**Kick-off: folding camera quadcopter**

Our customer, a consumer brand, wants a small folding quadcopter with two cameras for first-time pilots, who will carry it in a coat pocket or school bag. It will be built under contract at 200,000 a year. Processes and suppliers are open.

**Size and mass**
- In flight, no more than 290 mm either way over the turning rotors.
- Folded by hand, with propellers, battery and obstacle unit fitted, it goes into a box of 160 × 150 × 80 mm.
- No more than 160 g ready to fly.

**Flight**
- 12 minutes on a charge.
- On a full battery, full power lifts at least 1.3 times its own weight.
- Used indoors and in dry, calm air outdoors. It carries nothing but its own equipment.

**Cameras and sensing**
- The main camera looks forward and tilts by remote control from level to at least 65° down, within 2 seconds.
- The second camera looks straight down, for holding position.
- It senses obstacles ahead, behind and on both sides. The brand will also sell the aircraft without this unit, so the unit must go on and come off by hand. Owners will push it home with up to 15 N, and must not be able to fit it backwards.

**Ownership**
- The battery comes out without tools and charges away from the aircraft. It must accept the brand's existing lead: 5 V, 0.5 A, Micro-USB B.
- An owner can replace a broken propeller with a small screwdriver.
- Lights must show from a distance which end is the front.
- It works with the brand's 2.4 GHz handset and sends video to a phone over Wi-Fi.

---

**1. What the brief asks of each rotor**

My mass estimate is 122 g, and I carry 140 g as a heavy case. Hover then takes 0.140 × 9.81 / 4 = 0.34 N per rotor. I design each rotor shaft for 0.6 N.

Twelve minutes from a 1,100 mAh, 3.7 V cell, with a fifth kept back, allows 4.07 Wh × 0.8 / 0.2 h = 16 W for everything.

**2. Large, slow rotors**

Small rotors straight on the motors would need no gears. At the 160 g limit, four 57 mm rotors need about 12.6 W of ideal air power, which is nearly four fifths of the 16 W before any loss. Rotors of 114 mm halve that to 6.3 W.

The axes stand 141 mm apart across and 130 mm lengthwise. The discs clear each other by 16 mm and cover 255 × 244 mm.

**3. Folding at the tips of fixed roots**

Hinges at the body's wall would lengthen the arms from 35 mm to about 50 mm in front and 57 mm behind, with only 78 mm between the two hinges on a side. Folded along the body, each pod would land on the other arm. I put the hinges out at x ±40, y ±48, on roots that belong to the body. Front arms fold back by 100°, rear arms forward by 120°. The folded drums clear each other by 5.4 mm.

Arms that fold upward lose too, because thrust would work directly on their latch: 0.6 N × 35 mm = 21 mN·m. About a vertical axis the latch sees little in flight but the rotor's reaction, 4.8 mN·m at full power. An acetal finger clicks into a notched nylon ring and holds an estimated 60 mN·m.

Thrust bends the arm most at the hinge bore. The 2.2 mm roof of the beam alone, less the bore, has a section of (10.5 − 4.4) × 2.2² / 6 = 4.9 mm³, so the stress is about 4 MPa. ABS carries that easily.

**4. The rotor drive**

| | Needed | Given |
|---|---|---|
| Hover | 3.2 mN·m at 6,450 rpm | 4.2 mN·m rated |
| Full power | 4.8 mN·m at 7,900 rpm | 4.8 mN·m at the 2 A limit |

- A 7 × 20 mm coreless motor drives through 12 and 66 teeth of module 0.3, a ratio of 5.5. Brushless motors would need three power leads and six transistors per arm. These need two leads and one transistor.
- At 7,900 rpm the motor needs 43,450 / 65,000 × 3.7 + 2 × 0.53 = 3.5 V. A full cell leaves an estimated 4.2 − 8.5 × 0.05 − 2 × 0.07 = 3.6 V after the leads, which is so close that the lift test has to confirm it.
- Tooth load is 4.8 / 9.9 = 0.48 N, which is small for an acetal gear. The pinion's profile shift of 0.3 avoids undercut at 12 teeth.
- The steel shaft runs in two bronze bushes, 16.6 mm between centres. A hexagon carries the torque to the propeller, so the M1.6 screw only holds it down.
- The motor is gripped at its lower end. Above the grip, a flue lays one side of the can open to air from the cap's vents.

**5. A camera that tilts within the nose**

A servo in line with the tilt axis would stand 15 mm out from one cheek, past the side of the body and open to knocks. I lay it behind the head and couple it one to one by gears of module 0.5. Even 5 g hung 8 mm off the axis needs only 0.4 mN·m, against 8 mN·m rated. The downward camera and the Wi-Fi board share the tray behind.

**6. An obstacle unit that protects its pins**

Four infrared emitters fire in turn, so one receiver is enough. A cone in a clear light guide turns level echoes from all round down onto it. Four receivers would each need a window and a signal line.

A keyed spigot is 2 mm into its guide before the pins reach their socket. It stops reversed fitting and takes side knocks. Two ramped hooks hold the unit and release at a pull.

If all 15 N reach the flight board, a strip 12.3 mm wide over the 27.4 mm between screws sees 15 × 27.4 / 4 / (12.3 × 0.8² / 6) = 78 MPa. FR4 stands several times that.

**7. A battery that slides out of the tail**

Cell and USB charge board lie in a welded ABS case, 30.8 mm wide in a 31 mm bay. Finger and thumb pinch a grip and a latch, then pull. The latch's barb catches by 0.7 mm on a bridge under the tail. A keel stops an inverted battery at the mouth. Two stops in the bay keep a hard push off the connector.

**8. Wires past the hinges**

Each arm has two motor leads and two lamp leads. Folding a rear arm winds 2.09 rad × 3.67 mm = 7.7 mm round the knuckle, a front arm 6.4 mm. A loop in each root pays this out. A fence keeps the rear leads out of the battery's way. All four arm plugs have the same pin-out, so swapped plugs harm no circuit, though commands would then go to the wrong motors. Such an aircraft would tip over at take-off, so each motor is run alone before the propellers go on, to show that the right one answers. The two red-footed arms look alike but turn their rotors opposite ways, as do the two blue, so the run must also show that each shaft turns the right way.

**9. Making 200,000 a year**

- *Shells, arms, covers, caps, feet, and the bodies of camera, turret and battery:* injection-moulded ABS, mostly with 1.0 to 1.1 mm walls. It takes thread-forming screws, glue and welding. Draft is mostly 0.6° to 1°, and edges where the mould shuts on itself lean 3°.
- *Propellers:* moulded polypropylene, which bends in a knock. Diagonal pairs share a hand.
- *Lenses, dome and light guide:* moulded polycarbonate.
- *Gears and detents:* moulded acetal and nylon. Tilt gears and detents pair one with the other.
- *Rotor shafts:* cold-headed steel, then knurled, drilled, tapped, ground and plated. There are 800,000 a year.
- *Boards:* FR4, reflow soldered; infrared lamps and loose wires are soldered on afterwards.
- *Barometer foam:* die cut.
- *Bought:* motors, brass pinions, bushes, servo, cameras, Wi-Fi board, cell, connectors, lamps, switch and screws.

**10. Assembly**

1. Press a pinion onto each motor, then bushes and motor into each arm. Screw on the pod cap, drop in the shaft and press on the gear from below.
2. Lay the wires, then fit arm cover and foot with its lamp.
3. Build the camera unit and screw it under the lower shell.
4. Glue the nose lamps into the lower shell. Set arms on their posts and detent rings on the arms.
5. Fit the flight board, plug in the leads and stand the button on its switch.
6. Fit headlamp lenses, detent springs and foam to the upper shell, and close it with six screws.
7. Run each motor alone on a test battery. Seen from above, the rotor shafts at front left and rear right must turn clockwise, the other two anticlockwise. If the wrong one answers or a shaft turns the wrong way, take the battery out, open the shell and put the arm plugs or the arms right, then run all four again. Take the battery out, fit propellers by hand of rotation, then their caps.
8. Plug in the obstacle unit and slide in the battery.

For service, a propeller needs its cap pulled off and one screw undone. With the foot off, holes in the rotor gear let a driver reach the pod cap's screws.

**11. Check against the brief**

| Target | Verdict |
|---|---|
| 290 mm in flight | Met: 255 × 244 mm |
| 160 × 150 × 80 mm folded | Met: about 140 × 133 × 72 mm, with blades turned along the arms |
| 160 g | Met by estimate: 122 g, 140 g in the heavy case; to be weighed |
| 12 minutes | Met by sum in the heavy case, though with slightly less than a fifth kept back, and to be tested; the motors take about 4 × 1.3 A × 2.7 V = 14 W in hover, which leaves 2 W for the rest, but the whole aircraft draws about 4.5 A, so 12 minutes take 4.5 A × 0.2 h = 0.9 Ah of the 1.1 Ah and keep back 18 % |
| Lift 1.3 times weight | To be tested, in a burst and at 1.8 A; 4 × 0.51 N / 1.37 N = 1.5 in the heavy case, but only 1.3 at 1.8 A |
| Dry, calm air | Flight to be tested; motors and boards have no seals, so it must stay dry |
| Tilt 65° in 2 s | Met: 75° in 1.25 s at the servo's 60°/s |
| Downward camera | Fitted; position hold to be tested |
| Obstacles on four sides | Layout met; sensing distance to be tested |
| Unit fitted by hand, 15 N, one way round | Key and hooks fitted; board strong enough at 78 MPa; the well in the upper shell, the solder joints and the pull to release are to be tested |
| Battery and charging lead | Layout met: a pinch and a pull free the battery, and the case has a notch for the Micro-USB B socket, which is to take 0.3 A of the lead's 0.5 A; fit of the lead and charging to be tested |
| Propeller replacement | Access met: one cross-recess screw under a pull-off cap. Open: either hand fits any shaft, and a wrong one would tip the aircraft over, so propellers and arms must be given matching marks before release |
| Lights | Red front feet, blue rear feet, white nose; visibility to be tested |
| Handset and phone | Wi-Fi board fitted, radio still to be placed on the flight board; pairing to be tested |

Trade-offs I accept:

- Charging at 0.3 A takes about four hours.
- Lift falls to an estimated 1.3 times the weight at 3.7 V.
- The 2 A limit exceeds the motor's 1.8 A rating, so full power is for short bursts. Held longer, it could burn out a motor and drop the aircraft, so the controller returns to 1.8 A after a time that a heating test has to set; lift is then 1.5 × 4.2 / 4.8 = 1.3 times the weight in the heavy case.
- Tilt gear backlash leaves 0.1 / 6 rad, or about 1°, of camera play, to which the bearings add theirs, and the picture is not stabilised.
- The rear arms must fold first.
- The cell cannot be replaced in its welded case.

The motor check and the timed return to 1.8 A have no shape in the model that follows: one is a step of assembly, the other a setting of the controller. Both hold up release: no aircraft goes to a customer until its four motors have passed the check, and until the heating test has set the time and the controller keeps to it. The flight, turret and charge boards are drawn with only their switch, infrared lamps and inner connectors: the rest of their parts, such as the flight controller, the motors' transistors, the infrared receiver, the handset radio and the Micro-USB socket, aren't in the model yet, and must be added to it before release.

design.py (build123d, millimetres) builds the pieces and their assembly, and ends with product, the parts list, where each made piece names the folder of its shop programs. Its other words: bodies: what moves as one, the first standing still; joins: how the copies of a body hold; joints: a tree, each at 0 in the pose drawn; stops: copies that meet at the end of a range; couples: gears, screws, belts and cables; followers: pushed along until they touch; cables: drawn only; order: each copy with the way it comes from, and how far; show: about six seconds of the product at work; bends: pressed aside as the other moves; limbs: a latch, tab or flap that bends as part of its piece; yearly: how many are made in a year; spec: the ratings, loads, sizes and flows of such a product; drives: what moves each axis; tools: tool points with their payload; balances: it walks, flies, swims or balances. Part 1 of 3:

FILE: design.py
"""A folding toy quadcopter with geared rotors, a tilting camera and a plug-in obstacle turret. The nose points to -y."""
import functools
import math

from build123d import *


# ---- Mouldings and screws
WALL, THIN, DRAFT, SLIGHT = 1.1, 1.0, 1.0, 0.6  # walls of shells and of small pieces; usual and least draft
GATE_ROOM, GATE_PAD_D = 0.55, 1.6  # the room that a gate's stub takes; a pad that carries a pin gate
SHUT, COVE, TIGHT_COVE = 3, 0.5, 0.35  # the lean of edges on which the mould shuts; the radius of inside corners, and where a gear, cell or rib is near
SMALL, SMALL_PILOT, SMALL_CLEAR, SMALL_HEAD, SMALL_BOSS = 1.4, 1.1, 1.6, 2.9, 3.2  # 1.4 thread-forming screw
LARGE, LARGE_PILOT, LARGE_CLEAR, LARGE_HEAD, LARGE_BOSS = 1.7, 1.35, 1.9, 3.5, 3.8  # 1.7 thread-forming screw
SMALL_LENGTH, FOOT_SCREW_LENGTH, LARGE_LENGTH, TRAY_SCREW_LENGTH, TURRET_SCREW_LENGTH, PILOT_DEPTH, LARGE_PILOT_DEPTH = 4, 5, 8, 10, 14, 4.2, 5.6
RIBS, FLUTE, RIB_GRIP = 6, 0.6, 0.09  # a moulded press fit: ribs between flutes, and their interference
LED_D, LED_FLANGE, LED_RIM, LED_HIGH, LED_LEAD, LED_PITCH = 3.0, 3.8, 1.0, 5.16, 2.5, 2.5  # T-1 lamp with cropped leads

# ---- Axes
HINGE_X, HINGE_Y, SWEEP, ARM = 40, 48, 29, 35  # the fold axes; the open arm's angle off x; hinge to rotor
FOLD, STOWED = {-1: 100, 1: 120}, {-1: 11, 1: -13}  # front and rear: the swing, and the blades' angle off the arm when they are stowed
CORNERS = {"front left": (-1, -1), "front right": (1, -1), "rear right": (1, 1), "rear left": (-1, 1)}
BLADE_ANGLES = (127, 67, 139, 72)  # the right propellers mirror the left ones, so that diagonal rotors share a hand
TILT_Y, TILT_Z, TILT = -58, 20.2, 75

# ---- Body
SEAM, FLOOR, BELLY = 30, 24.5, 17.5  # where the shells meet; underside of the body and of the battery bay
PLAN = [(0, -62.4, 60), (13, -61.3, 15), (21, -58.6, 9), (26.7, -49.5, 9), (26.7, -11.5, 3), (21.9, -8, 2), (20.3, 26, 0), (19.2, 54, 1.5), (16.8, 56.2, 1.5), (0, 57, 80)]  # x, y, radius
NOSE_Y, FASCIA_LEAN, CHIN_LEAN, DECK_RADIUS = -45, 16, 48, 60
DECK = [(58, 39.3, 12.1, 15.6, 37.4), (43, 40.4, 12.8, 16, 37.6), (28, 41.4, 13.9, 16.5, 37.7), (13, 42, 15.8, 17.6, 37.6), (-2, 42.3, 19, 20.2, 37.2),
        (-17, 42.2, 20, 21.2, 36.7), (-32, 41.3, 20, 21.2, 35.8), (-47, 38.9, 20, 21.2, 33.4), (-63, 34.2, 20, 21.2, 28.7)]  # y, crown z, edge x, step x, step z
STEP, SHOULDER_X, SHOULDER_SLOPE = (0.8, 2.1), 25, 0.7  # the riser under the step, and the shoulder outside it
FENDER = [(-1, 20.6, 36.4, 23.6, 37.2, 34), (-10, 17.6, 39.7, 22.4, 41, 36.6), (-19, 15.2, 40.2, 21.3, 42.3, 36.2), (-28, 13.5, 40.1, 20.4, 42.8, 35.8),
          (-37, 12.3, 39.4, 19.8, 42.5, 35.6), (-46, 11.5, 38, 19.2, 41, 35.4), (-55, 11.5, 35.7, 18, 38, 33.6), (-64, 13.8, 31.6, 18.5, 32.6, 29)]  # y, valley x and z, crest x and z, flank z
FLANK_X, VALLEY_ANGLE, FLANK_ANGLE = 26.8, 33, 72
HEADLAMP = [(12.8, -53.2, 1), (23.8, -46.6, 1.5), (25.2, -34.6, 3), (21.5, -31.2, 3), (16.8, -33.3, 5), (13.6, -44, 12)]
LAMP_FACET = [(17.3, -48.6, 0.3), (22.9, -45.7, 1), (24.1, -36.6, 0.6), (21.3, -39.5, 8)]
LAMP_AT, LAMP_FLOOR, LAMP_LEDGE, LAMP_SEAT, LAMP_GLUE = (20.6, -35), 35, 0.8, 0.7, 0.06  # the lamp in its well
LAMP_Z = LAMP_FLOOR - WALL - LED_RIM - 0.3  # it stands on a blade of the lower shell, so that the upper shell lifts off without wires
VENT = [(13.2, 30.9), (24.6, 34)]  # x and z of the upper edge of the scoop in each corner of the nose
VENT_BACK = [(12.6, -59.4), (24.4, -49.6)]
BUMPER_RIB_X, BUMPER_H, BROW_BLEND = 12.3, 2.2, 1.5  # the lip between the two ribs; the blend of bonnet and fenders into the nose
ROOT = [(-35, -11.8), (2.6, -7.5), (7.5, -3), (7.5, 4.6), (2.6, 8.9), (-35, 11.4)]  # about its hinge, along the open arm; the arm folds to +y
ROOT_TOP, ROOT_BOTTOM, ROOT_CORNER, ROOT_EDGE, PANEL_INSET, PANEL_LINE = 36, 23.3, 1.2, 0.7, 2.1, (0.6, 0.25)
HINGE_CHEEK = [(-2, -7.2, 0), (2.4, -6.9, 0), (7, -2.8, 0), (7, 3.8, 0), (-2, 3.8, 0)]  # over the beam
OPEN_STOP, STOP_SPLIT = [(-1, -5, 0), (-1, -7.1, 0), (2.4, -6.9, 0), (4.4, -5, 0)], 27.6  # each shell has a stout half of the open arm's stop
WINDOW_FLARE, CORNER_FLARE = 0.35, 0.2  # an arm's window and the corner beside it are so much wider at the foot, for their lean
POST_D, POST_TOP, POST_SEAT, HINGE_PLAY = 4, 28.6, 24.9, 0.1
NOSE_SCREW, NOSE_BOSS_TOP = (21, -26), 39.8
BUTTON_Y, BUTTON_D, BUTTON_SEAT, BUTTON_TOP, BUTTON_PLAY, BUTTON_CUP = 9, 6, 39.9, 42.8, 0.4, 0.9
RECESS = (19.5, -37.5, 28.9)  # the hollow for the camera: half width, rear end, ceiling
BAY_X, BAY_FRONT, BAY_REAR, RAIL_END, LIP_END, LATCH_Y = 15.5, -11, 55.9, 19, 58, 54.3
FENCE_END, FENCE_TOP, HARNESS_X = 44, 33, 17.8  # a fence on each side of the bay; the rear arms' leads run outside it
BATTERY_PINS, HEADROOM = [(-8, 40), (8, 40)], 0.15  # they hold the battery down
TABS = [(25.55, -19)]  # x of the wall's inside and y
BELLY_WINDOW = [(-13, -6.2, 5), (13, -6.2, 5), (13, LATCH_Y, 4), (-13, LATCH_Y, 4)]  # the way of the battery's keel and latch
AIR_WINDOW = [(-11.2, -30.8, 2), (11.2, -30.8, 2), (11.2, -14.6, 2), (-11.2, -14.6, 2)]  # over the video board
LEAD_HOLE = (-8, 8, -35.9, -33.1)  # through which the camera unit's leads rise

# ---- Arms and pods, in a frame on the hinge with x along the arm
BEAM_W, BEAM_BOTTOM, BEAM_TOP, FLARE_X, FLARE_W, HUB_D = 10.5, 26, 33, 16, 14, 6.3
DRUM_D, DRUM_BOTTOM, DRUM_TOP, DRUM_DECK = 25, 20.7, 38.3, 31.5
GUARD_SLOT_W, GUARD_SLOT_H = 19.4, 2.7
MOTOR_D, MOTOR_L, MOTOR_SHAFT, MOTOR_OUT, MOTOR_Z, MOTOR_LEAD_Y = 7, 20, 1, 5, 23.3, 0.45  # 7 x 20 coreless motor, shaft down
BEAM_WALL, BEAM_ROOF, BEAM_THICK_X = 1.4, 2.2, 5.5  # the beam's channel outboard of the knuckle
SLEEVE_D, WIRE_SLOT_W, HOUSING_TOP, BRIDGE_W = 9.4, 3, 45, 8.4
CAP_SECTION = [(12.3, DRUM_TOP), (10.9, 39.6), (4, 38.7)]  # radius and z: the rim, the top of its chamfer, the middle of the dish
CAP_VENTS, CAP_VENT_Z = [(25, 1.8), (28.2, 1), (31.1, 1), (34, 1)], (40.2, 43.7)  # x and width
TUBE_D, TUBE_BOTTOM, TUBE_TOP, BUSH, BUSH_GRIP = 6.3, 25.2, 44.3, (2, 4, 2.5), 0.02  # the grip strains the tube by 0.5 %, and each bush lies on a shoulder
MOTOR_GRIP_H, FLUE_W, DECK_VENT = 2.8, 4, (6.9, 6)  # the can is gripped at its cool end; air passes along the rest of it, and out by the deck's vent (place, size)
FOOT_SCREWS, LUG_D, LUG_T, CAP_SCREW_Y, COVER_SCREW_X = (16, 47.2), 3.6, 1.5, 6.4, 10
FIN_TOE, FIN_HEEL = 27.6, 43  # x of the foot's slope at the floor and under the drum
PAD_D, PAD_H = 6.4, 0.6  # the round pad under the leg
FOOT_LENS, FOOT_WINDOW = (21.5, 8.7, 2.2), (17, 5.4)

# ---- Arm detent, about its hinge as the root is: a notched ring on the arm and a spring in the upper shell
# The lobe presses with 1.6 N in its notch and 5.5 N on the rim. It holds about 60 mN m, more than the craft's weight at the pod. Folding draws the lobe inward, so steeper flanks would jam.
RING_R, RING_H, RING_LEAD, NOTCH, NOTCH_FLANK, KEY_W, KEY_REACH = 5, 1.8, 0.35, 0.5, 45, 1.6, (2.25, 3.3)
RING_GATE, GATE_POCKET = (3.6, 60), 1.9  # the gate under the ring (radius, angle), and the pocket in the arm that takes its stub
LOBE_R, LOBE_PRELOAD, SPRING_H, SPRING_Z, TANG_GRIP = 0.45, 0.3, 1.4, 33.15, 0.04  # the finger stands clear of the roof; the ring's play on its post takes 0.1 of the preload
SPRING_L, SPRING_TANG, SPRING_IN, SPRING_OUT, SPRING_ROOT, SPRING_TIP, SPRING_HOOK = 12.5, 5.5, 5.15, 7.3, 3.35, 1.35, (1.5, 0.9)
SPRING_REST = (-17.3, 7.7)  # a pin of the lower shell keeps the tang in its slot

# ---- Rotor drive
MODULE, PINION_TEETH, GEAR_TEETH, SHIFT, BACKLASH, MESH_PLAY = 0.3, 12, 66, 0.3, 0.06, 0.05
MOTOR_X = ARM - MODULE * (PINION_TEETH + GEAR_TEETH) / 2 - MESH_PLAY
GEAR_Z, GEAR_FACE, PINION_Z, PINION_FACE, PINION_BORE, PINION_WAY, END_PLAY = 21.1, 1.8, 20.2, 2.5, 0.98, 5.3, 0.2
SHAFT_D, KNURL_D, SHAFT_HEX, SHAFT_HEAD, PROP_SCREW = 1.97, 1.9, 2.6, 5.5, (1.6, 0.35, 4)
TAP_DEPTH, TAP_DRILL = 3.6, (1.25, 4.3)
SHAFT_TOP = TUBE_TOP + END_PLAY / 2 + SHAFT_HEAD

# ---- Propeller
PLANFORM = [(2, 2.8, 0), (17.5, 7.6, 16), (57, 4, 3.5), (57, -4.9, 3.5), (33, -8.9, 60), (17.5, -13.2, 5), (2, -2.6, 0)]  # along and across the blade, radius
TWIST = [(0, 54.6, 23, 1.6), (15, 53.4, 20.5, 1.15), (30, 53.3, 17.5, 1.0), (45, 53.5, 13, 0.9), (60, 53.6, 7, 0.8)]  # radius, height, pitch angle, thickness
CAMBER_RADIUS, PROP_STEM_D, PROP_BOTTOM, PROP_HUB_D, PROP_HUB_Z, PROP_WAIST, PROP_TOP, PROP_BORE = 45, 5.7, 45.4, 8, 52.6, 55.5, 56.5, 4
SADDLE, SADDLE_TOP = (10.6, 6), 56  # the shoulder over the roots of the blades
SPINNER_D, SPINNER_H, SPINNER_SKIRT, SPINNER_GRIP, PRY_NOTCH = 7.8, 4.9, 0.95, 0.04, (2.8, 1.2, 0.7)  # about 15 N pull the spinner off; a nail gets under it at the notch

# ---- Camera unit
HEAD = [(-11.9, 8.4, 3), (-11.9, -3, 1.5), (-6, -8.4, 1.5), (11.9, -8.4, 3), (11.9, 8.4, 3)]  # seen from the front, about the tilt axis
HEAD_R, HEAD_FRONT, FACE_T = 8.4, 6.9, 1.5
FACE_BACK = HEAD_FRONT - FACE_T + 0.3
FACE_PANELS = [[(-8.4, 2.5, 0), (3, 2.5, 0), (3, 6.5, 0), (-7.4, 6.5, 0)], [(-9.5, -2, 0), (-5.3, -6.1, 0), (3, -6.1, 0), (3, 1.7, 0), (-8.6, 1.7, 0)]]
FACE_GATE, SENSOR_RIB_H = (6, 4), 1.3  # the face is gated on a pad on its back, as high as the ribs there
LENS_AT, LENS_D, DUMMY_AT, DUMMY_D = (-3.7, -2), 5.6, (-3.7, 4.5), 3.8
CHEEK_IN, CHEEK_OUT, CHEEK_R, CHEEK_CAP_X, CHEEK_CAP_R, CHEEK_SCREW = 12.3, 17.4, 7.8, 19, 6.5, 5
TRUNNION_D, SPLINE_D, SPLINE_FLAT = 4, 3, 1.1
TILT_MODULE, TILT_TEETH, TILT_FACE, TILT_GEAR_X = 0.5, 24, 2.1, 13.65  # 0.6 stays free beside each gear's gate
SERVO_Y, SERVO = TILT_Y + TILT_MODULE * TILT_TEETH, (15, 13.5, 6.2)
TRAY_FRONT, TRAY_REAR, TRAY_SCREWS = -49.2, -12.6, [(x, y) for x in (-14.2, 14.2) for y in (-33, -15.8)]
SENSOR, DOWN_CAMERA_Y, VIDEO_BOARD, VIDEO_AT = (6, 6, 2.6), -23, (20, 16.5, 0.8), (0, -22.6, 18.4)
FLEX_X, VIDEO_STOPS = 6.5, [(-10.9, -4.4), (10.9, -4.4), (-10.9, 2.6), (10.9, 2.6), (-7, -9.15)]  # posts round the video board, about its middle

# ---- Turret, about its own axis
TURRET_Y, COLLAR_D, COLLAR_BOTTOM, COLLAR_TOP, NECK_D, NECK_BOTTOM = -18, 25, 39.2, 49.7, 20, 48.5
TURRET_L, TURRET_W, WING_W, TURRET_BOTTOM, EYE_Z, TURRET_TOP = 25, 19.6, 24.2, 53, 60.9, 67.4
EAR_X, EAR_L, EAR_H, EAR_RING, EYE_RING_D, DOME_D, DOME_H = 13, 11.5, 2.6, 0.5, 5.4, 5.2, 5
TURRET_SCREWS, TURRET_BOARD, TURRET_BOARD_Z = [(-5.6, -6.2), (5.6, 6.2)], (19, 21, 0.8), 55.6
COLLAR_PLAY, HOOK_X, HOOK_W, HOOK_T, HOOK_BARB = 0.2, 8.4, 4, 1.2, 0.5  # two hooks hold the collar in its well
COLLAR_GATE = (0, -6.2)  # the collar is gated on a pad, which stands free in the floor of the neck
EMITTER_LEAD = 1.2  # an emitter's leads up to their bend
PLUG_PITCH, PLUG_BODY, SOCKET_H, PIN_ENTRY = 2, (8, 4), 7, 3.6  # 2 x 4 pins
SPIGOT, SPIGOT_END, SPIGOT_KEY, SPIGOT_PLAY, GUIDE_END = (11, 7), 33.6, (1.5, 1.6), 0.1, 34.4  # the keyed spigot round the pins is 2 mm into its guide before they reach the socket
SCREEN, RECEIVER_H = (8.3, 6.9), 4  # inside of the tube that screens the receiver from the emitters
DOME_BORE, DOME_FLANGE, MIRROR_R, MIRROR_TOP = 3.1, 6.5, 1.2, 69.7  # the light guide's cone, in the dome and above the roof

# ---- Flight board and battery
BOARD_X, BOARD_FRONT, BOARD_REAR, BOARD_Z, BOARD_T = 16.6, -31, 19, 31, 0.8
BOARD_TOP, ANTENNA_AT = BOARD_Z + BOARD_T, (14.8, 5.2)
BOARD_SCREWS = [(x, y) for x in (-13.7, 13.7) for y in (-21.5, -9.2)]
CASE_X, CASE_FRONT, CASE_REAR, CASE_BOTTOM, CASE_SEAM, CASE_TOP = 15.3, -5.5, 59, 18.7, 26.9, 29.7
CELL, CELL_GUARD, CELL_FRONT, CELL_Z = (27, 47, 8), (24, 3, 6), 7.5, CASE_BOTTOM + THIN  # the pouch, with 1 mm above it to swell, and the protection board taped to its front
CELL_Y = CELL_FRONT + CELL_GUARD[1] + CELL[1] / 2
KEEL, GRIP_W, GRIP_END = (1, 1.5), 14, 63.5  # the keel stops a battery that is upside down at the bay's mouth
# The latch lies outside the shut case. Finger and thumb pinch grip and latch together with 6 N, which lifts the barb by 1.1 (it needs 0.7), and pull.
LATCH_W, LATCH_T, LATCH_TAPER, LATCH_GAP, LATCH_BARB, LATCH_FOOT, LATCH_ROOT = 13, 1.5, 0.6, 1.6, 0.8, 27, 37
LATCH_UNDER = CASE_BOTTOM - LATCH_GAP - LATCH_T
STUDS, STUD_D, STUD_HEAD = [(-3.5, 30), (3.5, 30)], 2, (3.4, 0.6)
WELD_STEP, WELD_BEAD, WELD_RIDGE = 0.5, 0.15, (0.35, 0.4)  # ultrasonic step joint: the energy director (base, height) in the tray's step melts into a bead under the lid's tongue
CHARGE_BOARD, CHARGE_Y, CHARGE_Z, USB_X = (28, 10.6, 0.8), 0.9, 21, -9.25
USB_MOUTH, USB_DIP, USB_PLAY = 8, 0.25, 0.2  # Micro-USB B socket with flange: across its flared mouth, how far that dips under the board's top, and its play in the notch
CELL_PADS, CELL_PAD_Y = (6.4, 9.4, 12.2), 1.2  # plus, minus and thermistor
CHARGE_LAMP, PEEPHOLE_D = (5.6, 3.75), 2  # the lamp that is lit while the cell charges, and the hole over it in the lid
POWER_BODY, POWER_PITCH, POWER_Z = (8, 5, 5), 4, 24.3
TACT_W, TACT_H, TACT_BODY, TACT_BUTTON, TACT_TRAVEL = 6, 5, 3.5, 3.5, 0.25


# ---------------------------------------------------------------- Drafted features
def tan(degrees):
    return math.tan(math.radians(degrees))


def polar(radius, degrees):
    return radius * math.cos(math.radians(degrees)), radius * math.sin(math.radians(degrees))


def rect(x0, x1, y0, y1, r=0.0):
    return [(x0, y0, r), (x1, y0, r), (x1, y1, r), (x0, y1, r)]


def centred(w, l, r=0.0, at=(0, 0)):
    return rect(at[0] - w / 2, at[0] + w / 2, at[1] - l / 2, at[1] + l / 2, r)


def flipped(corners, side):
    return [(side * x, *rest) for x, *rest in corners]


def outline(corners, z=0.0, inset=0.0):
    """A closed outline at height z through corners (x, y, radius), drawn inward by inset."""
    if sum(a[0] * b[1] - b[0] * a[1] for a, b in zip(corners, corners[1:] + corners[:1])) < 0:
        corners = corners[::-1]
    points, ends = [Vector(c[0], c[1], z) for c in corners], []
    for k, (point, corner) in enumerate(zip(points, corners)):
        a, b = (point - points[k - 1]).normalized(), (points[(k + 1) % len(points)] - point).normalized()
        turn = math.atan2(a.cross(b).Z, a.dot(b))
        point = point + Vector(0, 0, 1).cross(a + b) * (inset / (1 + a.dot(b)))
        r = max(corner[2] - inset * math.copysign(1, turn), 0.15) if corner[2] else 0
        reach = r * math.tan(abs(turn) / 2)
        ends.append((point - a * reach, point + (b - a).normalized() * (r / math.cos(turn / 2) - r) if r else None, point + b * reach))
    edges = []
    for (start, middle, end), after in zip(ends, ends[1:] + ends[:1]):
        if middle is not None:
            edges.append(Edge.make_three_point_arc(start, middle, end))
        if (after[0] - end).length > 1e-5:
            edges.append(Edge.make_line(end, after[0]))
    return Wire(edges)


def prism(corners, z0, z1, inset=0.0, draft=DRAFT, edge=0.0):
    """The outline at z0, narrowing by its draft toward z1, where its edge may be chamfered."""
    high, way = abs(z1 - z0), math.copysign(1, z1 - z0)
    if not draft and not edge:
        return Solid.extrude(Face(outline(corners, z0, inset)), (0, 0, z1 - z0))
    levels = [(0, 0), (high - edge, 0), (high, edge)] if edge else [(0, 0), (high, 0)]
    return Solid.make_loft([outline(corners, z0 + way * h, inset + more + h * tan(draft)) for h, more in levels], ruled=True)


def coved(room, z, r=COVE):
    """A room with the corners rounded in which its walls meet its floor or roof, at height z."""
    return room.fillet(r, [edge for edge in room.edges() if all(abs((edge @ t).Z - z) < 1e-4 for t in (0, 0.5, 1))])


def footed(rib, z, r=TIGHT_COVE):
    """A rib or a box with a radius at its root, where it leaves a wall at height z."""
    box = rib.bounding_box()
    wall = block(box.min.X - 2, box.max.X + 2, box.min.Y - 2, box.max.Y + 2, z, z + math.copysign(2, z - box.center().Z))
    both = rib.fuse(wall)
    root = [edge for edge in both.edges() if abs((edge @ 0.5).Z - z) < 1e-4 and box.min.X - 1 < (edge @ 0.5).X < box.max.X + 1 and box.min.Y - 1 < (edge @ 0.5).Y < box.max.Y + 1]
    return both.fillet(r, root).cut(wall)


def turned(section, at=(0, 0)):
    """A section of (radius, z) or (radius, z, fillet), revolved about the vertical through at."""
    return Solid.revolve(Plane.XZ * Face(outline([(*p, 0)[:3] for p in section])), 360, Axis.Z).moved(Pos(at[0], at[1]))


def cone(at, d, z0, z1, draft=DRAFT, edge=0.0, mouth=0.0):
    """A boss or a core pin, d across at z0 and narrowing toward z1; edge chamfers its tip, mouth gives a hole its lead-in at z0."""
    way, tip = math.copysign(1, z1 - z0), d / 2 - abs(z1 - z0) * tan(draft)
    foot = [(d / 2 + mouth, z0), (d / 2, z0 + way * mouth)] if mouth else [(d / 2, z0)]
    return turned([(0, z0), *foot, *([(tip, z1 - way * edge), (tip - edge, z1)] if edge else [(tip, z1)]), (0, z1)], at)


def pilot(at, z, way, d=SMALL_PILOT, depth=PILOT_DEPTH):
    """The cored hole of a thread-forming screw that enters at z."""
    return cone(at, d, z, z + way * depth, draft=SLIGHT if depth > LARGE_PILOT_DEPTH else 0, mouth=0.15)


def counterbore(at, z0, seat, z1, head=LARGE_HEAD, clear=LARGE_CLEAR):
    """A screw's way from the outside at z0 to its seat, and on to z1."""
    return turned([(0, z0), (head / 2 + abs(seat - z0) * tan(DRAFT), z0), (head / 2, seat), (clear / 2, seat), (clear / 2 - 0.04, z1), (0, z1)], at)


def along_x(corners, x0, x1):
    """An outline of (y, z, radius), drawn from x0 to x1."""
    return Plane.YZ * prism(corners, x0, x1, draft=0)


def along_y(corners, y0, y1, draft=0):
    """An outline of (x, z, radius), drawn from y0 to y1."""
    return Plane.XZ * prism(corners, -y0, -y1, draft=draft)


def rod_x(y, z, d, x0, x1, edge=0.0):
    return Plane.YZ * cone((y, z), d, x0, x1, draft=0, edge=edge)


def rod_y(x, z, d, y0, y1):
    return Plane.XZ * cone((x, z), d, -y0, -y1, draft=0)


def block(x0, x1, y0, y1, z0, z1):
    return prism(rect(x0, x1, y0, y1), z0, z1, draft=0)


def cut(*solids):
    add(list(solids), mode=Mode.SUBTRACT)


def teeth(module, count, shift=0.0, backlash=BACKLASH, which=None):
    """The face of an involute spur gear of 20 degrees, with a tooth on +x; which: the teeth that a sector keeps."""
    pitch = module * count / 2
    base, tip, root = pitch * math.cos(math.radians(20)), pitch + module * (1 + shift), pitch - module * (1.25 - shift)
    involute = lambda r: math.tan(a := math.acos(min(base / r, 1))) - a
    half = lambda r: math.degrees((module * (math.pi / 2 + 2 * shift * tan(20)) - backlash / 2) / (2 * pitch) + involute(pitch) - involute(r))
    at = lambda r, k, side: Vector(*polar(r, 360 * k / count + side * half(r)))
    edges, kept = [], list(which or range(count))
    for k in kept:
        edges += [Edge.make_three_point_arc(*(at(r, k, -1) for r in (root, pitch, tip))), Edge.make_line(at(tip, k, -1), at(tip, k, 1)),
                  Edge.make_three_point_arc(*(at(r, k, 1) for r in (tip, pitch, root)))]
        if not which or k != kept[-1]:
            edges.append(Edge.make_line(at(root, k, 1), at(root, k + 1, -1)))
    if which:
        edges += [Edge.make_line(at(root, kept[-1], 1), (0, 0, 0)), Edge.make_line((0, 0, 0), at(root, kept[0], -1))]
    return Face(Wire(edges))


# ---------------------------------------------------------------- Body
def heading(sx, sy):
    """The direction of an open arm, in degrees."""
    return 90 - sx * (90 - sy * SWEEP)


def on_root(corners, sx, sy):
    """Corners given about a hinge, with +y to the side on which the arm folds, as they lie in the body."""
    c, s = polar(1, SWEEP)
    return [(sx * (HINGE_X + x * c + y * s), sy * (HINGE_Y + x * s - y * c), *rest) for x, y, *rest in corners]


def root_outline(sx, sy, inner_x, corner=ROOT_CORNER):
    """An arm root, ending inside the body at inner_x."""
    p = on_root(ROOT, sx, sy)
    end = lambda a, b: (sx * inner_x, b[1] + (a[1] - b[1]) * (sx * inner_x - b[0]) / (a[0] - b[0]), 0)
    return [end(p[0], p[1]), *((*q, corner) for q in p[1:-1]), end(p[-1], p[-2])]


def root_windows(z0, z1, inset=0.0, draft=SLIGHT):
    """The window in which each arm swings; its two ends are the arm's stops."""
    half, out = BEAM_W / 2 + 0.05, []
    for sx, sy in CORNERS.values():
        foot, run = polar(half, FOLD[sy] + 90), polar(16, FOLD[sy])
        out.append(prism(on_root([(0, -half, 0), (12, -half, 0), (12, 12, 0), (foot[0] + run[0], foot[1] + run[1], 0), (*foot, 0)], sx, sy), z0, z1, inset, draft))
    return out


def stop_corners(z0, z1, inset=0.0, face=-4.6, draft=SLIGHT):
    """The corner of each root that belongs to the lower shell."""
    return [prism(on_root(rect(OPEN_STOP[0][0] - 0.1, 12, -12, face), sx, sy), z0, z1, inset, draft) for sx, sy in CORNERS.values()]


def root_openings():
    """The windows and corners in the upper shell. Their ends lean, so that an arm stops high up, where the roof stiffens the wall."""
    return root_windows(ROOT_BOTTOM, BEAM_TOP + HINGE_PLAY, -WINDOW_FLARE, SHUT) + stop_corners(ROOT_BOTTOM, STOP_SPLIT + HINGE_PLAY, -CORNER_FLARE, draft=SHUT)


WHOLE_PLAN = PLAN + flipped(PLAN[-2:0:-1], -1)


def side_walls(z, lean, inset):
    """The body's outline from the seam up or down to z; the nose leans back."""
    high = abs(z - SEAM)
    level = lambda h: [(x, y + (y < NOSE_Y) * (h * tan(lean) + inset * (math.hypot(1, tan(lean)) - 1)), r) for x, y, r in WHOLE_PLAN]
    return Solid.make_loft([outline(level(0), SEAM, inset), outline(level(high), z, inset + high * tan(DRAFT))], ruled=True)


def deck(inset):
    """The arched deck with its stepped shoulders, from tail to bonnet."""
    sections = []
    for y, crown, edge_x, step_x, step_z in DECK:
        edge_z, foot = crown - edge_x ** 2 / (2 * DECK_RADIUS), (step_x + STEP[0], step_z - STEP[1])
        line = [(edge_x - 1, edge_z + edge_x / DECK_RADIUS), (edge_x, edge_z), (step_x, step_z), foot, (SHOULDER_X, foot[1] - (SHOULDER_X - foot[0]) * SHOULDER_SLOPE), (SHOULDER_X, 10)]
        ways = [(Vector(*b) - Vector(*a)).normalized() for a, b in zip(line, line[1:])]
        side = [Vector(*p) + (a + b).cross(Vector(0, 0, 1)) * (inset / (1 + a.dot(b))) for p, a, b in zip(line[1:], ways, ways[1:] + ways[-1:])]
        right, left = ([Vector(s * p.X, y, p.Y) for p in side] for s in (1, -1))
        chain = right + left[::-1]
        sections.append(Wire([Edge.make_three_point_arc(left[0], (0, y, crown - inset), right[0]), *(Edge.make_line(a, b) for a, b in zip(chain, chain[1:]))]))
    return Solid.make_loft(sections)


@functools.cache
def fender(inset, side=1):
    """The wing that swells beside the bonnet."""
    if side < 0:
        return fender(inset).mirror(Plane.YZ)
    sections, ways = [], [Vector(c, 0, s) for c, s in (polar(1, VALLEY_ANGLE), (1, 0), polar(1, -FLANK_ANGLE))]
    for y, valley_x, valley_z, crest_x, crest_z, flank_z in FENDER:
        marks = (Vector(valley_x, y, valley_z) - ways[0] * 1.5, Vector(crest_x, y, crest_z), Vector(FLANK_X, y, flank_z))
        points = [p + Vector(way.Z, 0, -way.X) * (inset * (1.1 if y < NOSE_Y else 1)) for p, way in zip(marks, ways)]
        spans = [(b - a).length for a, b in zip(points, points[1:])]
        arch = Edge.make_spline(points, [way * length for way, length in zip(ways, (spans[0], min(spans) * 1.15, spans[1]))], parameters=[0, 1, 2], scale=False)
        chain = [points[2], points[2] + ways[2] * 9, Vector(points[0].X, y, 15), points[0]]
        sections.append(Wire([arch, *(Edge.make_line(a, b) for a, b in zip(chain, chain[1:]))]))
    return Solid.make_loft(sections)


@functools.cache
def canopy(inset):
    """The upper body without its arm roots, drawn inward by inset. Its corners are round where the deck meets nose and tail, and where a fender meets the wall."""
    walls = side_walls(46, FASCIA_LEAN, inset)
    middle, wing = ((part & walls).solid() for part in (deck(inset), fender(inset)))
    on_wall = lambda body, z: [edge for edge in body.edges() if edge.bounding_box().min.Z > z and walls.shell().distance_to(edge @ 0.5) < 1e-3]
    brow = [edge for edge in on_wall(middle, SEAM + 1) if edge.bounding_box().max.Y < NOSE_Y]
    wing = wing.fillet(COVE, on_wall(wing, SEAM + 1))
    return middle.fillet(COVE, brow + on_wall(middle, ROOT_TOP)).fuse(wing, wing.mirror(Plane.YZ))


def blended(part):
    """The outside of the deck or of a fender, with its brow rounded into the nose."""
    body = (part & side_walls(46, FASCIA_LEAN, 0)).solid()
    return body.fillet(BROW_BLEND, [edge for edge in body.edges() if edge.bounding_box().max.Y < NOSE_Y and edge.bounding_box().min.Z > SEAM + 1 and edge.bounding_box().size.X > 1])


def upper_roots(inset):
    """The tops and side walls of the four arm roots."""
    corner, edge = (inset + COVE + 0.2, 0) if inset else (ROOT_CORNER, ROOT_EDGE)
    roots = [prism(root_outline(sx, sy, 13 if sy > 0 else 21, corner), ROOT_BOTTOM, ROOT_TOP - inset, inset, SLIGHT, edge) for sx, sy in CORNERS.values()]
    return [coved(root, ROOT_TOP - inset) for root in roots] if inset else roots


def under_seam():
    """Where the lower shell comes up between the walls of the roots."""
    return prism(WHOLE_PLAN, SEAM, ROOT_BOTTOM - 1, -0.05, -SHUT)


def wells(grown):
    """The wells of turret and headlamps, grown by a wall."""
    return [cone((0, TURRET_Y), COLLAR_D + 2 * grown, COLLAR_BOTTOM - grown, 46, draft=-DRAFT),
            *(prism(flipped(HEADLAMP, side), LAMP_FLOOR - grown, 46, LAMP_LEDGE - grown - 0.2, draft=-DRAFT) for side in (-1, 1))]


@functools.cache
def upper_room(inset):
    """What lies inside the upper shell's wall."""
    return canopy(inset).fuse(*upper_roots(inset)).cut(*wells(inset))


def scoops():
    """The notches in the corners of the nose."""
    (x0, z0), (x1, z1) = VENT
    behind = lambda side: prism(flipped([(VENT_BACK[0][0] - 1, VENT_BACK[0][1] - 0.8, 0), (VENT_BACK[1][0] + 1, VENT_BACK[1][1] + 0.8, 0), (28, -64, 0), (11, -64, 0)], side), SEAM, 36)
    return [along_y(flipped([(x0, SEAM, 0), (x1 + 0.3, SEAM, 0), (x1, z1, 0.6), (x0 + 0.1, z0, 0)], side), -63, NOSE_Y) & behind(side) for side in (-1, 1)]


HINGES = [(sx * HINGE_X, sy * HINGE_Y) for sx, sy in CORNERS.values()]
NOSE_SCREWS = [(side * NOSE_SCREW[0], NOSE_SCREW[1]) for side in (-1, 1)]
LAMPS = [(side * LAMP_AT[0], LAMP_AT[1]) for side in (-1, 1)]


def spring_tang(grip=0.0):
    """The hooked tail of a detent spring, from its outer side round to its inner; its slot is narrower by the grip."""
    end, outer, (long, high) = -SPRING_L - SPRING_TANG, SPRING_OUT - grip, SPRING_HOOK
    return [(-SPRING_L, outer, 0), (end + long, outer, 0), (end + long, outer + high + grip, 0), (end, outer + high + grip, 0), (end, SPRING_OUT - SPRING_ROOT + grip, 0)]


def tang_slot():
    """The slot for a spring's tang, with a niche in its end for the stub of the gate."""
    *hook, (end, inner, _) = spring_tang(TANG_GRIP)
    niche = [(end, SPRING_OUT - 0.7, 0), (end - GATE_ROOM, SPRING_OUT - 0.7, 0), (end - GATE_ROOM, inner, 0)]
    return hook + niche + [(1 - SPRING_L, SPRING_OUT - SPRING_ROOT + TANG_GRIP, 0), (1 - SPRING_L, SPRING_OUT - TANG_GRIP, 0)]


def spigot(play=0.0, end=SPIGOT_END):
    """The turret's spigot with the key on its back, about the turret's axis; with play, its way through the shell."""
    top, (wide, high) = NECK_BOTTOM - WALL / 2, SPIGOT_KEY
    return prism(centred(*SPIGOT, 1), top, end, -play, SLIGHT).fuse(prism(rect(-wide / 2, wide / 2, 0, SPIGOT[1] / 2 + high), top, end, -2 * play, SLIGHT))


def spigot_way():
    mouth = prism(centred(*SPIGOT, 1), COLLAR_BOTTOM + 0.1, COLLAR_BOTTOM - 0.6, -0.6, 45)
    return spigot(SPIGOT_PLAY, GUIDE_END).fuse(mouth).moved(Pos(0, TURRET_Y))


def spigot_guide():
    """The collar under the well in which the spigot runs; the key's slot is open in its back."""
    return prism(centred(SPIGOT[0] + 2.4, SPIGOT[1] + 2.4, 2, (0, TURRET_Y)), COLLAR_BOTTOM - WALL / 2, GUIDE_END, draft=SHUT)


def hook_slots():
    """The ways of the turret's hooks through the floor of its well."""
    return [prism(flipped(rect(HOOK_X - HOOK_T - HOOK_BARB - 0.2, HOOK_X + 0.05, TURRET_Y - HOOK_W / 2 - 0.3, TURRET_Y + HOOK_W / 2 + 0.3), side), COLLAR_BOTTOM - 2, COLLAR_BOTTOM + 1, draft=0) for side in (-1, 1)]


def make_upper_shell():
    with BuildPart() as shell:
        add(upper_roots(0))
        for sx, sy in CORNERS.values():  # the line round the panel on each root
            line = [(x, y, 0) for x, y, _ in root_outline(sx, sy, 10 if sy > 0 else 18)]
            cut(prism(line, ROOT_TOP - PANEL_LINE[1], ROOT_TOP + 1, PANEL_INSET, 0) - prism(line, ROOT_TOP - 1, ROOT_TOP + 2, PANEL_INSET + PANEL_LINE[0], 0))
        wing = blended(fender(0))
        add(blended(deck(0)).fuse(wing, wing.mirror(Plane.YZ)))
        add(prism(WHOLE_PLAN, SEAM, SEAM + BUMPER_H, 0.03, edge=0.25) & block(-BUMPER_RIB_X, BUMPER_RIB_X, -70, NOSE_Y, SEAM, SEAM + BUMPER_H))
        add([cone((side * BUMPER_RIB_X, PLAN[1][1] + 0.45), 1.6, SEAM, SEAM + 3, draft=8, edge=0.2) for side in (-1, 1)])
        cut(upper_room(WALL))
        cut(under_seam())
        # Hinges: a cheek over the beam, the stop of the open arm, a slot for the detent spring and the upper half of the post
        for (sx, sy), at in zip(CORNERS.values(), HINGES):
            ceiling, lower = ROOT_TOP - WALL, lambda corners, z, **more: prism(on_root(corners, sx, sy), ROOT_TOP - 0.6, z, **more)
            add(lower(HINGE_CHEEK, BEAM_TOP + HINGE_PLAY, draft=0) - cone(at, 2 * RING_R + 0.6, BEAM_TOP, ceiling + 1, 0))
            add(lower(OPEN_STOP, STOP_SPLIT - 1, draft=SLIGHT) - cone(at, BEAM_W + 0.3, BEAM_BOTTOM, ceiling + 1, -SLIGHT))
            add(lower(rect(-SPRING_L - SPRING_TANG - GATE_ROOM - THIN, -SPRING_L, SPRING_OUT - SPRING_ROOT - 1.5, 9.2), SPRING_Z, draft=0) - prism(on_root(tang_slot(), sx, sy), SPRING_Z, SPRING_Z + SPRING_H, draft=0))
        cut(*root_openings())
        add([footed(cone(at, POST_D, ROOT_TOP - 0.6, POST_TOP, edge=0.3), ROOT_TOP - WALL) for at in HINGES])
        # Screw bosses, the battery's pins, the button's guide and the tube that presses the barometer's foam
        add([cone(at, LARGE_BOSS + 0.4, 43, POST_TOP + 1) & fender(WALL / 2, side) for side, at in zip((-1, 1), NOSE_SCREWS)])
        add([cone(at, 2.4, 39.6, CASE_TOP + HEADROOM, edge=0.5) for at in BATTERY_PINS])
        add(cone((0, BUTTON_Y), BUTTON_D + 2.4, 41.4, BUTTON_SEAT))
        add(cone((0, FOAM_Y), 4.4, 41.2, FOAM_SQUEEZED) - cone((0, FOAM_Y), 2.8, FOAM_SQUEEZED, 40.6))
        cut(*(pilot(at, POST_TOP, 1, LARGE_PILOT, LARGE_PILOT_DEPTH) for at in HINGES), *(pilot(at, POST_TOP + 1, 1, LARGE_PILOT, NOSE_BOSS_TOP - POST_TOP - 1) for at in NOSE_SCREWS))
        cut(*scoops(), cone((0, BUTTON_Y), BUTTON_D + 0.3, BUTTON_SEAT, 43, 0, mouth=0.4))
        # The turret's well, with the guide for its spigot and the ways for its hooks
        add(footed(spigot_guide(), COLLAR_BOTTOM - WALL, COVE))
        cut(cone((0, TURRET_Y), COLLAR_D, COLLAR_BOTTOM, 46, draft=0), spigot_way(), *hook_slots())
        # Headlamps: a ledge for the lens round a well with the lamp in its floor
        for side, at in zip((-1, 1), LAMPS):
            cut(prism(flipped(HEADLAMP, side), LAMP_FLOOR, 46, draft=-DRAFT) - fender(LAMP_SEAT, side))
            cut(prism(flipped(HEADLAMP, side), LAMP_FLOOR, 46, LAMP_LEDGE, -DRAFT), cone(at, LED_D + 0.5, LAMP_FLOOR - WALL, LAMP_FLOOR + 1, 0, mouth=0.15))
    return shell.part


def make_headlamp_lens(side=1):
    with BuildPart() as lens:
        add(prism(flipped(HEADLAMP, side), LAMP_FLOOR, 46, 0.12, -DRAFT) & fender(-0.55, side))
        add(prism(flipped(LAMP_FACET, side), LAMP_FLOOR, 46) & fender(-0.9, side))
        cut(fender(LAMP_SEAT - LAMP_GLUE, side))
    return lens.part


def make_left_headlamp_lens():
    return make_headlamp_lens(-1)


def make_power_button():  # its cup stands on the switch's plunger, which holds it upright while the shell comes down; it has play under the deck
    seat, r, flange, cup = BOARD_TOP + TACT_H, BUTTON_D / 2, BUTTON_SEAT - BUTTON_PLAY, TACT_BUTTON / 2 + 0.08
    with BuildPart() as button:
        add(turned([(0, BUTTON_TOP - WALL), (1.15, BUTTON_TOP - WALL), (1.2, seat), (cup, seat), (cup, seat - BUTTON_CUP + 0.2), (cup + 0.2, seat - BUTTON_CUP), (cup + 0.95, seat - BUTTON_CUP),
                    (cup + 1, flange - THIN), (r + 0.9, flange - THIN), (r + 0.9, flange), (r, flange), (r - 0.05, BUTTON_TOP, 0.5), (0, BUTTON_TOP)]))
    return button.part


def lower_roots():
    """What lies of the arm roots under the body."""
    return [prism(root_outline(sx, sy, BAY_X + 0.5 if sy > 0 else RECESS[0] + 1.6), SEAM, ROOT_BOTTOM, draft=SLIGHT) for sx, sy in CORNERS.values()]


ROOT_FLOOR_TOP = BEAM_BOTTOM - HINGE_PLAY


def floor_outline(sx, sy, corner=ROOT_CORNER):
    return root_outline(sx, sy, BAY_X - 0.5 if sy > 0 else RECESS[0] + 0.7, corner)


def root_rooms():
    """Over each root's floor the body's wall gives way; its ends lean."""
    return [prism(floor_outline(sx, sy), ROOT_FLOOR_TOP, SEAM, WALL, -SHUT) for sx, sy in CORNERS.values()]


def root_floors():
    """The floor of each root lies inside the upper shell's walls, and is as wide as they are under the window."""
    top, floors = ROOT_FLOOR_TOP, []
    for (sx, sy), window, corner, stop in zip(CORNERS.values(), root_windows(top, ROOT_BOTTOM, -0.1), stop_corners(top, ROOT_BOTTOM, 0.2), stop_corners(top, STOP_SPLIT, 0.2, 0.15 - BEAM_W / 2)):
        shape = floor_outline(sx, sy)
        floors.append(prism(shape, top, ROOT_BOTTOM, WALL + 0.1, 0).fuse(prism(shape, top, ROOT_BOTTOM, 0, 0) & window.fuse(corner), prism(shape, top, STOP_SPLIT, 0, SLIGHT) & stop))
    return floors


def floor_pockets():
    """They make a tray of each floor, and leave it solid from the post to the stop."""
    rim, deep = WALL + THIN + 0.1, ROOT_BOTTOM + WALL
    return [coved(prism(floor_outline(sx, sy, rim + COVE + 0.2), ROOT_FLOOR_TOP, deep, rim, 0), deep) - prism(on_root(rect(-1.5, 12, -12, 1), sx, sy), ROOT_FLOOR_TOP, ROOT_BOTTOM, draft=0)
            for sx, sy in CORNERS.values()]


def bay():
    """The battery's way in from the tail. Its mouth leads the battery in, and leans."""
    floor, mouth = BELLY + WALL, [(BAY_X - 1.5, BAY_REAR - 5, 0), (BAY_X + 0.05, BAY_REAR - 1, 0), (BAY_X + 0.05, LIP_END + 4, 0)]
    way = coved(prism(rect(-BAY_X, BAY_X, BAY_FRONT, BAY_REAR - 0.5, COVE + 0.1), floor, FENCE_TOP + 1, draft=-SLIGHT), floor)
    return way.fuse(prism(mouth + flipped(mouth[::-1], -1), floor, FENCE_TOP + 1, draft=-SHUT))


def latch_way(grown=0.0):
    """The channel through which the battery's latch passes over the bridge at the tail."""
    return prism(rect(-LATCH_W / 2 - 0.4, LATCH_W / 2 + 0.4, LATCH_Y - 3, LIP_END + 3), LATCH_UNDER - 0.1 - grown, BELLY + WALL, -grown, draft=-SHUT)


def recess(grown):
    return coved(prism(rect(-RECESS[0], RECESS[0], -70, RECESS[1], 1), FLOOR - 2, RECESS[2] + grown, -grown - 0.1), RECESS[2] + grown)


@functools.cache
def lower_room(inset):
    """What lies inside the lower shell's wall."""
    return coved(side_walls(FLOOR + inset, CHIN_LEAN, inset).cut(recess(inset)), FLOOR + inset)


TRAY_BOSS_TOP = BOARD_Z - 0.3  # clear of the flight board


def lower_screw_ways():
    return ([counterbore(at, ROOT_BOTTOM, POST_SEAT, POST_TOP) for at in HINGES] + [counterbore(at, ROOT_BOTTOM, POST_SEAT + 1, POST_TOP + 1) for at in NOSE_SCREWS]
            + [cone(at, LARGE_PILOT, FLOOR, TRAY_BOSS_TOP - THIN, SLIGHT, mouth=0.15) for at in TRAY_SCREWS] + [cone((side * (BAY_X - 1.3), BAY_FRONT + 1.3), 2.6, BELLY, FLOOR - 0.6) for side in (-1, 1)])


def wall_notches():
    """They end the wall square on both sides of a front root."""
    return [prism(flipped(rect(PLAN[3][0] - 1.6, PLAN[3][0] + 0.5, *span), side), ROOT_FLOOR_TOP, SEAM, draft=-SHUT) for span in ((-32, -29.05), (-49.95, -47)) for side in (-1, 1)]

def make_lower_shell():
    with BuildPart() as shell:
        add([side_walls(FLOOR, CHIN_LEAN, 0), *(root & prism(WHOLE_PLAN, SEAM, ROOT_BOTTOM, 0.3, SLIGHT) for root in lower_roots())])
        belly = prism(rect(-BAY_X - 1.25, BAY_X + 1.25, BAY_FRONT - 1.25, BAY_REAR, 1), FLOOR + 0.5, BELLY, edge=0.5)
        add(footed(belly, FLOOR, COVE) & prism(WHOLE_PLAN, FLOOR, BELLY, 0.1, SLIGHT))
        add([footed(belly, ROOT_BOTTOM, COVE) & prism(root_outline(side, 1, BAY_X), ROOT_BOTTOM, BELLY, 0.1) for side in (-1, 1)])
        cut(recess(0), lower_room(WALL), *root_rooms())
        add(root_floors())
        # Rails beside the battery: their front part carries the flight board, their middle is the fence
        for side in (-1, 1):
            steps = [(BAY_FRONT, BOARD_Z, 0), (RAIL_END + 0.3, BOARD_Z, 0), (RAIL_END + 0.8, FENCE_TOP, 0), (FENCE_END, FENCE_TOP, 0), (FENCE_END + 1, SEAM - 2, 0), (BAY_REAR, SEAM - 2, 0)]
            rail = prism(flipped(rect(BAY_X - 0.5, BAY_X + 1.45, BAY_FRONT + 0.5, BAY_REAR - 0.7, 0.4), side), FLOOR + 0.5, FENCE_TOP + 1, draft=SLIGHT)
            add(footed(rail, FLOOR + WALL) & along_x([(BAY_FRONT, FLOOR, 0), *steps, (BAY_REAR, FLOOR, 0)], -20, 20))
        cut(*floor_pockets())
        # The lip behind the bay, and the bridge on which the latch catches
        add(prism(rect(1 - BAY_X, BAY_X - 1, LATCH_Y - 1, LIP_END, 1.5), BELLY + WALL, BELLY, draft=0))
        cut(bay(), prism(BELLY_WINDOW, BELLY, BELLY + WALL, draft=0), prism(AIR_WINDOW, FLOOR, FLOOR + WALL, draft=0))
        add(prism(rect(-LATCH_W / 2 - 1.7, LATCH_W / 2 + 1.7, LATCH_Y, LIP_END), BELLY, LATCH_UNDER - 0.1 - WALL, draft=SLIGHT))
        gussets = [(LATCH_W / 2 + 1, LATCH_UNDER - WALL, 0), (BAY_X + 0.6, BELLY - 0.9, 0), (BAY_X + 0.6, BELLY + 0.5, 0)]
        add(along_y(gussets + flipped(gussets[::-1], -1), LATCH_Y - 1, LIP_END) & prism(rect(-BAY_X - 0.5, BAY_X + 0.5, LATCH_Y, BAY_REAR - 0.2), BELLY + 0.5, LATCH_UNDER - 2, draft=SLIGHT))
        cut(latch_way())
        # Posts and bosses
        add([cone(at, HUB_D, ROOT_BOTTOM + 0.5, BEAM_BOTTOM - HINGE_PLAY) for at in HINGES])
        add([cone(at, POST_D, BEAM_BOTTOM - HINGE_PLAY, POST_TOP, SLIGHT, edge=0.3) for at in HINGES])
        add([cone(at, LARGE_HEAD + 2.2, FLOOR + 0.5, z) for at in NOSE_SCREWS for z in (ROOT_BOTTOM, POST_SEAT + 2.1)])
        add([cone(at, LARGE_BOSS + 0.2, FLOOR + 0.5, POST_TOP + 1) for at in NOSE_SCREWS])
        add([cone(on_root([SPRING_REST], sx, sy)[0], 1.8, ROOT_BOTTOM + 0.5, SPRING_Z - 0.1, SLIGHT) for sx, sy in CORNERS.values()])
        add([prism(centred(1.4, LED_FLANGE + 2.1, 0.3, at), FLOOR + 0.5, LAMP_Z + 0.9, draft=SLIGHT) - cone(at, LED_FLANGE + 0.1, LAMP_Z + 0.9, LAMP_Z, 0, mouth=0.25) for at in LAMPS])  # each cups a lamp's flange
        add([cone(at, LARGE_BOSS, FLOOR + 0.5, TRAY_BOSS_TOP) for at in TRAY_SCREWS])
        add([prism(centred(4.4, 4.4, 1.6, (x * 1.02, y - 0.3)), BELLY + 0.5, BOARD_Z) if y > BAY_FRONT  # the rear pair stands in the corners of the bay
             else cone((x, y), SMALL_BOSS + 0.2, FLOOR + 0.5, BOARD_Z) for x, y in BOARD_SCREWS])
        cut(*lower_screw_ways(), *(pilot(at, BOARD_Z, -1) for at in BOARD_SCREWS), prism(rect(*LEAD_HOLE, 1), FLOOR, FLOOR + WALL, draft=0))
        for side in (-1, 1):
            # The battery's stop, which keeps a push or a crash off the connector
            add(prism(flipped(rect(11.6, 13, -8, CASE_FRONT + (CASE_SEAM - BELLY - 0.5) * tan(DRAFT)), side), BELLY + 0.5, CHARGE_Z + 0.5))
            # Tabs that locate the upper shell
            add([prism(flipped(rect(x - 1.1, x + 0.5, y - 3, y + 3), side), FLOOR + 0.5, SEAM, draft=SLIGHT) for x, y in TABS])
            add([prism(flipped(rect(x - 1.05, x - 0.12, y - 2.9, y + 2.9), side), SEAM, SEAM + 1.2, draft=0) for x, y in TABS])
            # The back of each scoop, and the blade that stands in it
            (x0, y0), (x1, y1) = VENT_BACK
            add(prism(flipped([(RECESS[0] + 0.3, -60, 0), (28, -60, 0), (28, y1 + 1.2, 0), (x1 - 1, y1 + 1.2, 0), (RECESS[0] + 0.3, y1 - 1.6, 0)], side), ROOT_BOTTOM, SEAM)
                & lower_room(WALL / 2) & prism(WHOLE_PLAN, SEAM, ROOT_BOTTOM, 0.4, SLIGHT))
            slope = lambda drop: along_y(flipped([(x0 - 1, SEAM - 2, 0), (x1 + 1, SEAM - 2, 0), (x1 + 1, VENT[1][1] - drop, 0), (x0 - 1, VENT[0][1] - drop, 0)], side), -63, NOSE_Y)
            add(prism(flipped([(x0 + 0.6, y0 + 0.7, 0), (x1 - 0.2, y1 + 0.05, 0), (x1 - 0.9, y1 + 0.9, 0), (x0 - 0.1, y0 + 1.55, 0)], side), SEAM - 0.5, 35, draft=SLIGHT) & slope(0.1))
            blade = [(x0 + 1.6, y0 - 0.9, 0), (x0 + 6.8, y0 + 1.5, 3), (x1 - 1, y1 - 2.4, 0), (x1 - 1.6, y1 - 0.6, 0), (x0 + 1.2, y0 + 1.6, 0)]
            add(prism(flipped(blade, side), SEAM - 0.2, 35, draft=5) & slope(0.7) & side_walls(36, FASCIA_LEAN, 0.3))
        cut(*wall_notches())
    return shell.part


# ---------------------------------------------------------------- Arms, pods and rotors
ROTOR, MOTOR = (ARM, 0), (MOTOR_X, 0)
CAP_SCREWS = [(ARM, side * CAP_SCREW_Y) for side in (-1, 1)]
SLOT_X = MOTOR_X - SLEEVE_D / 2 - 0.2


def arm_channel():
    """The way of the wires under the beam: wide round the hub, with no walls behind it so that folding doesn't nip them, then between thick walls, with a rebate for the cover."""
    half, narrow, end = BEAM_W / 2 - THIN - 0.05, BEAM_W / 2 - BEAM_WALL, MOTOR_X - 3.2
    wide = lambda x: [(-half, -half, half), (x, -half, 0), (x, half, 0), (-half, half, half)]
    roof = BEAM_TOP - BEAM_ROOF
    return coved(prism(wide(BEAM_THICK_X), BEAM_BOTTOM, roof), roof).fuse(
        prism(wide(end), BEAM_BOTTOM, BEAM_BOTTOM + THIN + 0.05), coved(prism(rect(0, end, -narrow, narrow), BEAM_BOTTOM, roof), roof),
        prism(rect(-BEAM_W, -2, -BEAM_W, BEAM_W), BEAM_BOTTOM, roof, draft=SHUT))


def gear_room():
    return cone(ROTOR, DRUM_D - 2.1, DRUM_BOTTOM, DRUM_DECK - THIN, SLIGHT)


def ribbed_gear_room():
    """The gear's room, and over it four pockets with round corners between the ribs of the deck."""
    foot, roof, half = BEAM_BOTTOM + 0.3, DRUM_DECK - THIN, 0.45
    quarter = prism(rect(half, DRUM_D, half, DRUM_D), foot, roof, draft=SLIGHT).moved(Pos(ARM, 0) * Rot(0, 0, 45))
    pocket = ((gear_room() & quarter) - cone(ROTOR, TUBE_D, DRUM_DECK - 0.5, TUBE_BOTTOM, SLIGHT)).solid()
    pocket = pocket.fillet(TIGHT_COVE, [edge for edge in pocket.edges() if (edge @ 0.5).Z > foot + 0.1])
    return (gear_room() - block(0, 2 * ARM, -DRUM_D, DRUM_D, foot, DRUM_TOP)).fuse(*(pocket.rotate(Axis((ARM, 0, 0), (0, 0, 1)), turn) for turn in range(0, 360, 90)))


def motor_seat():
    """The split bore that grips the lower end of the motor's can; the cap steadies its top."""
    r = MOTOR_D / 2 - 0.045
    return turned([(0, MOTOR_Z), (r, MOTOR_Z), (r, MOTOR_Z + MOTOR_GRIP_H), (r + 0.12, DRUM_TOP), (0, DRUM_TOP)], MOTOR)


def flue():
    """It lays the can bare inside the drum, so that the propeller's wash from the cap's vents runs along it."""
    return prism(rect(MOTOR_X, MOTOR_X + SLEEVE_D / 2 + 2, -FLUE_W / 2, FLUE_W / 2, 0.8), MOTOR_Z + MOTOR_GRIP_H + 0.5, DRUM_TOP, draft=-SHUT)


def wire_slots():
    """The slot beside the motor, for the leads: its upper part, which leans where it opens into the beam, and its lower, where a wall keeps them off the pinion."""
    slot, roof, waist = rect(SLOT_X, MOTOR_X - 1.5, -WIRE_SLOT_W / 2, WIRE_SLOT_W / 2, 0.6), BEAM_TOP - BEAM_ROOF + 0.2, 0.15
    upper = prism(slot, MOTOR_Z, roof, waist, -SHUT).fuse(prism(slot, roof, DRUM_TOP, waist - (roof - MOTOR_Z) * tan(SHUT), -SLIGHT))
    return upper, prism(slot, MOTOR_Z, DRUM_BOTTOM, waist, -DRAFT) - cone(MOTOR, MOTOR_D - 0.2, DRUM_BOTTOM - 1, MOTOR_Z, 0)


def guard_slot():
    return Plane.YZ * prism(rect(-GUARD_SLOT_W / 2, GUARD_SLOT_W / 2, DRUM_DECK, DRUM_DECK + GUARD_SLOT_H), ARM + 20, ARM + 5, draft=0)


def bush_seats():
    top = cone(ROTOR, BUSH[1] - BUSH_GRIP, TUBE_TOP, TUBE_TOP - BUSH[2], 0, mouth=0.2).fuse(cone(ROTOR, 3.4, TUBE_TOP - BUSH[2], TUBE_BOTTOM + BUSH[2], SLIGHT))
    return top, cone(ROTOR, BUSH[1] - BUSH_GRIP, TUBE_BOTTOM, TUBE_BOTTOM + BUSH[2], 0, mouth=0.2)
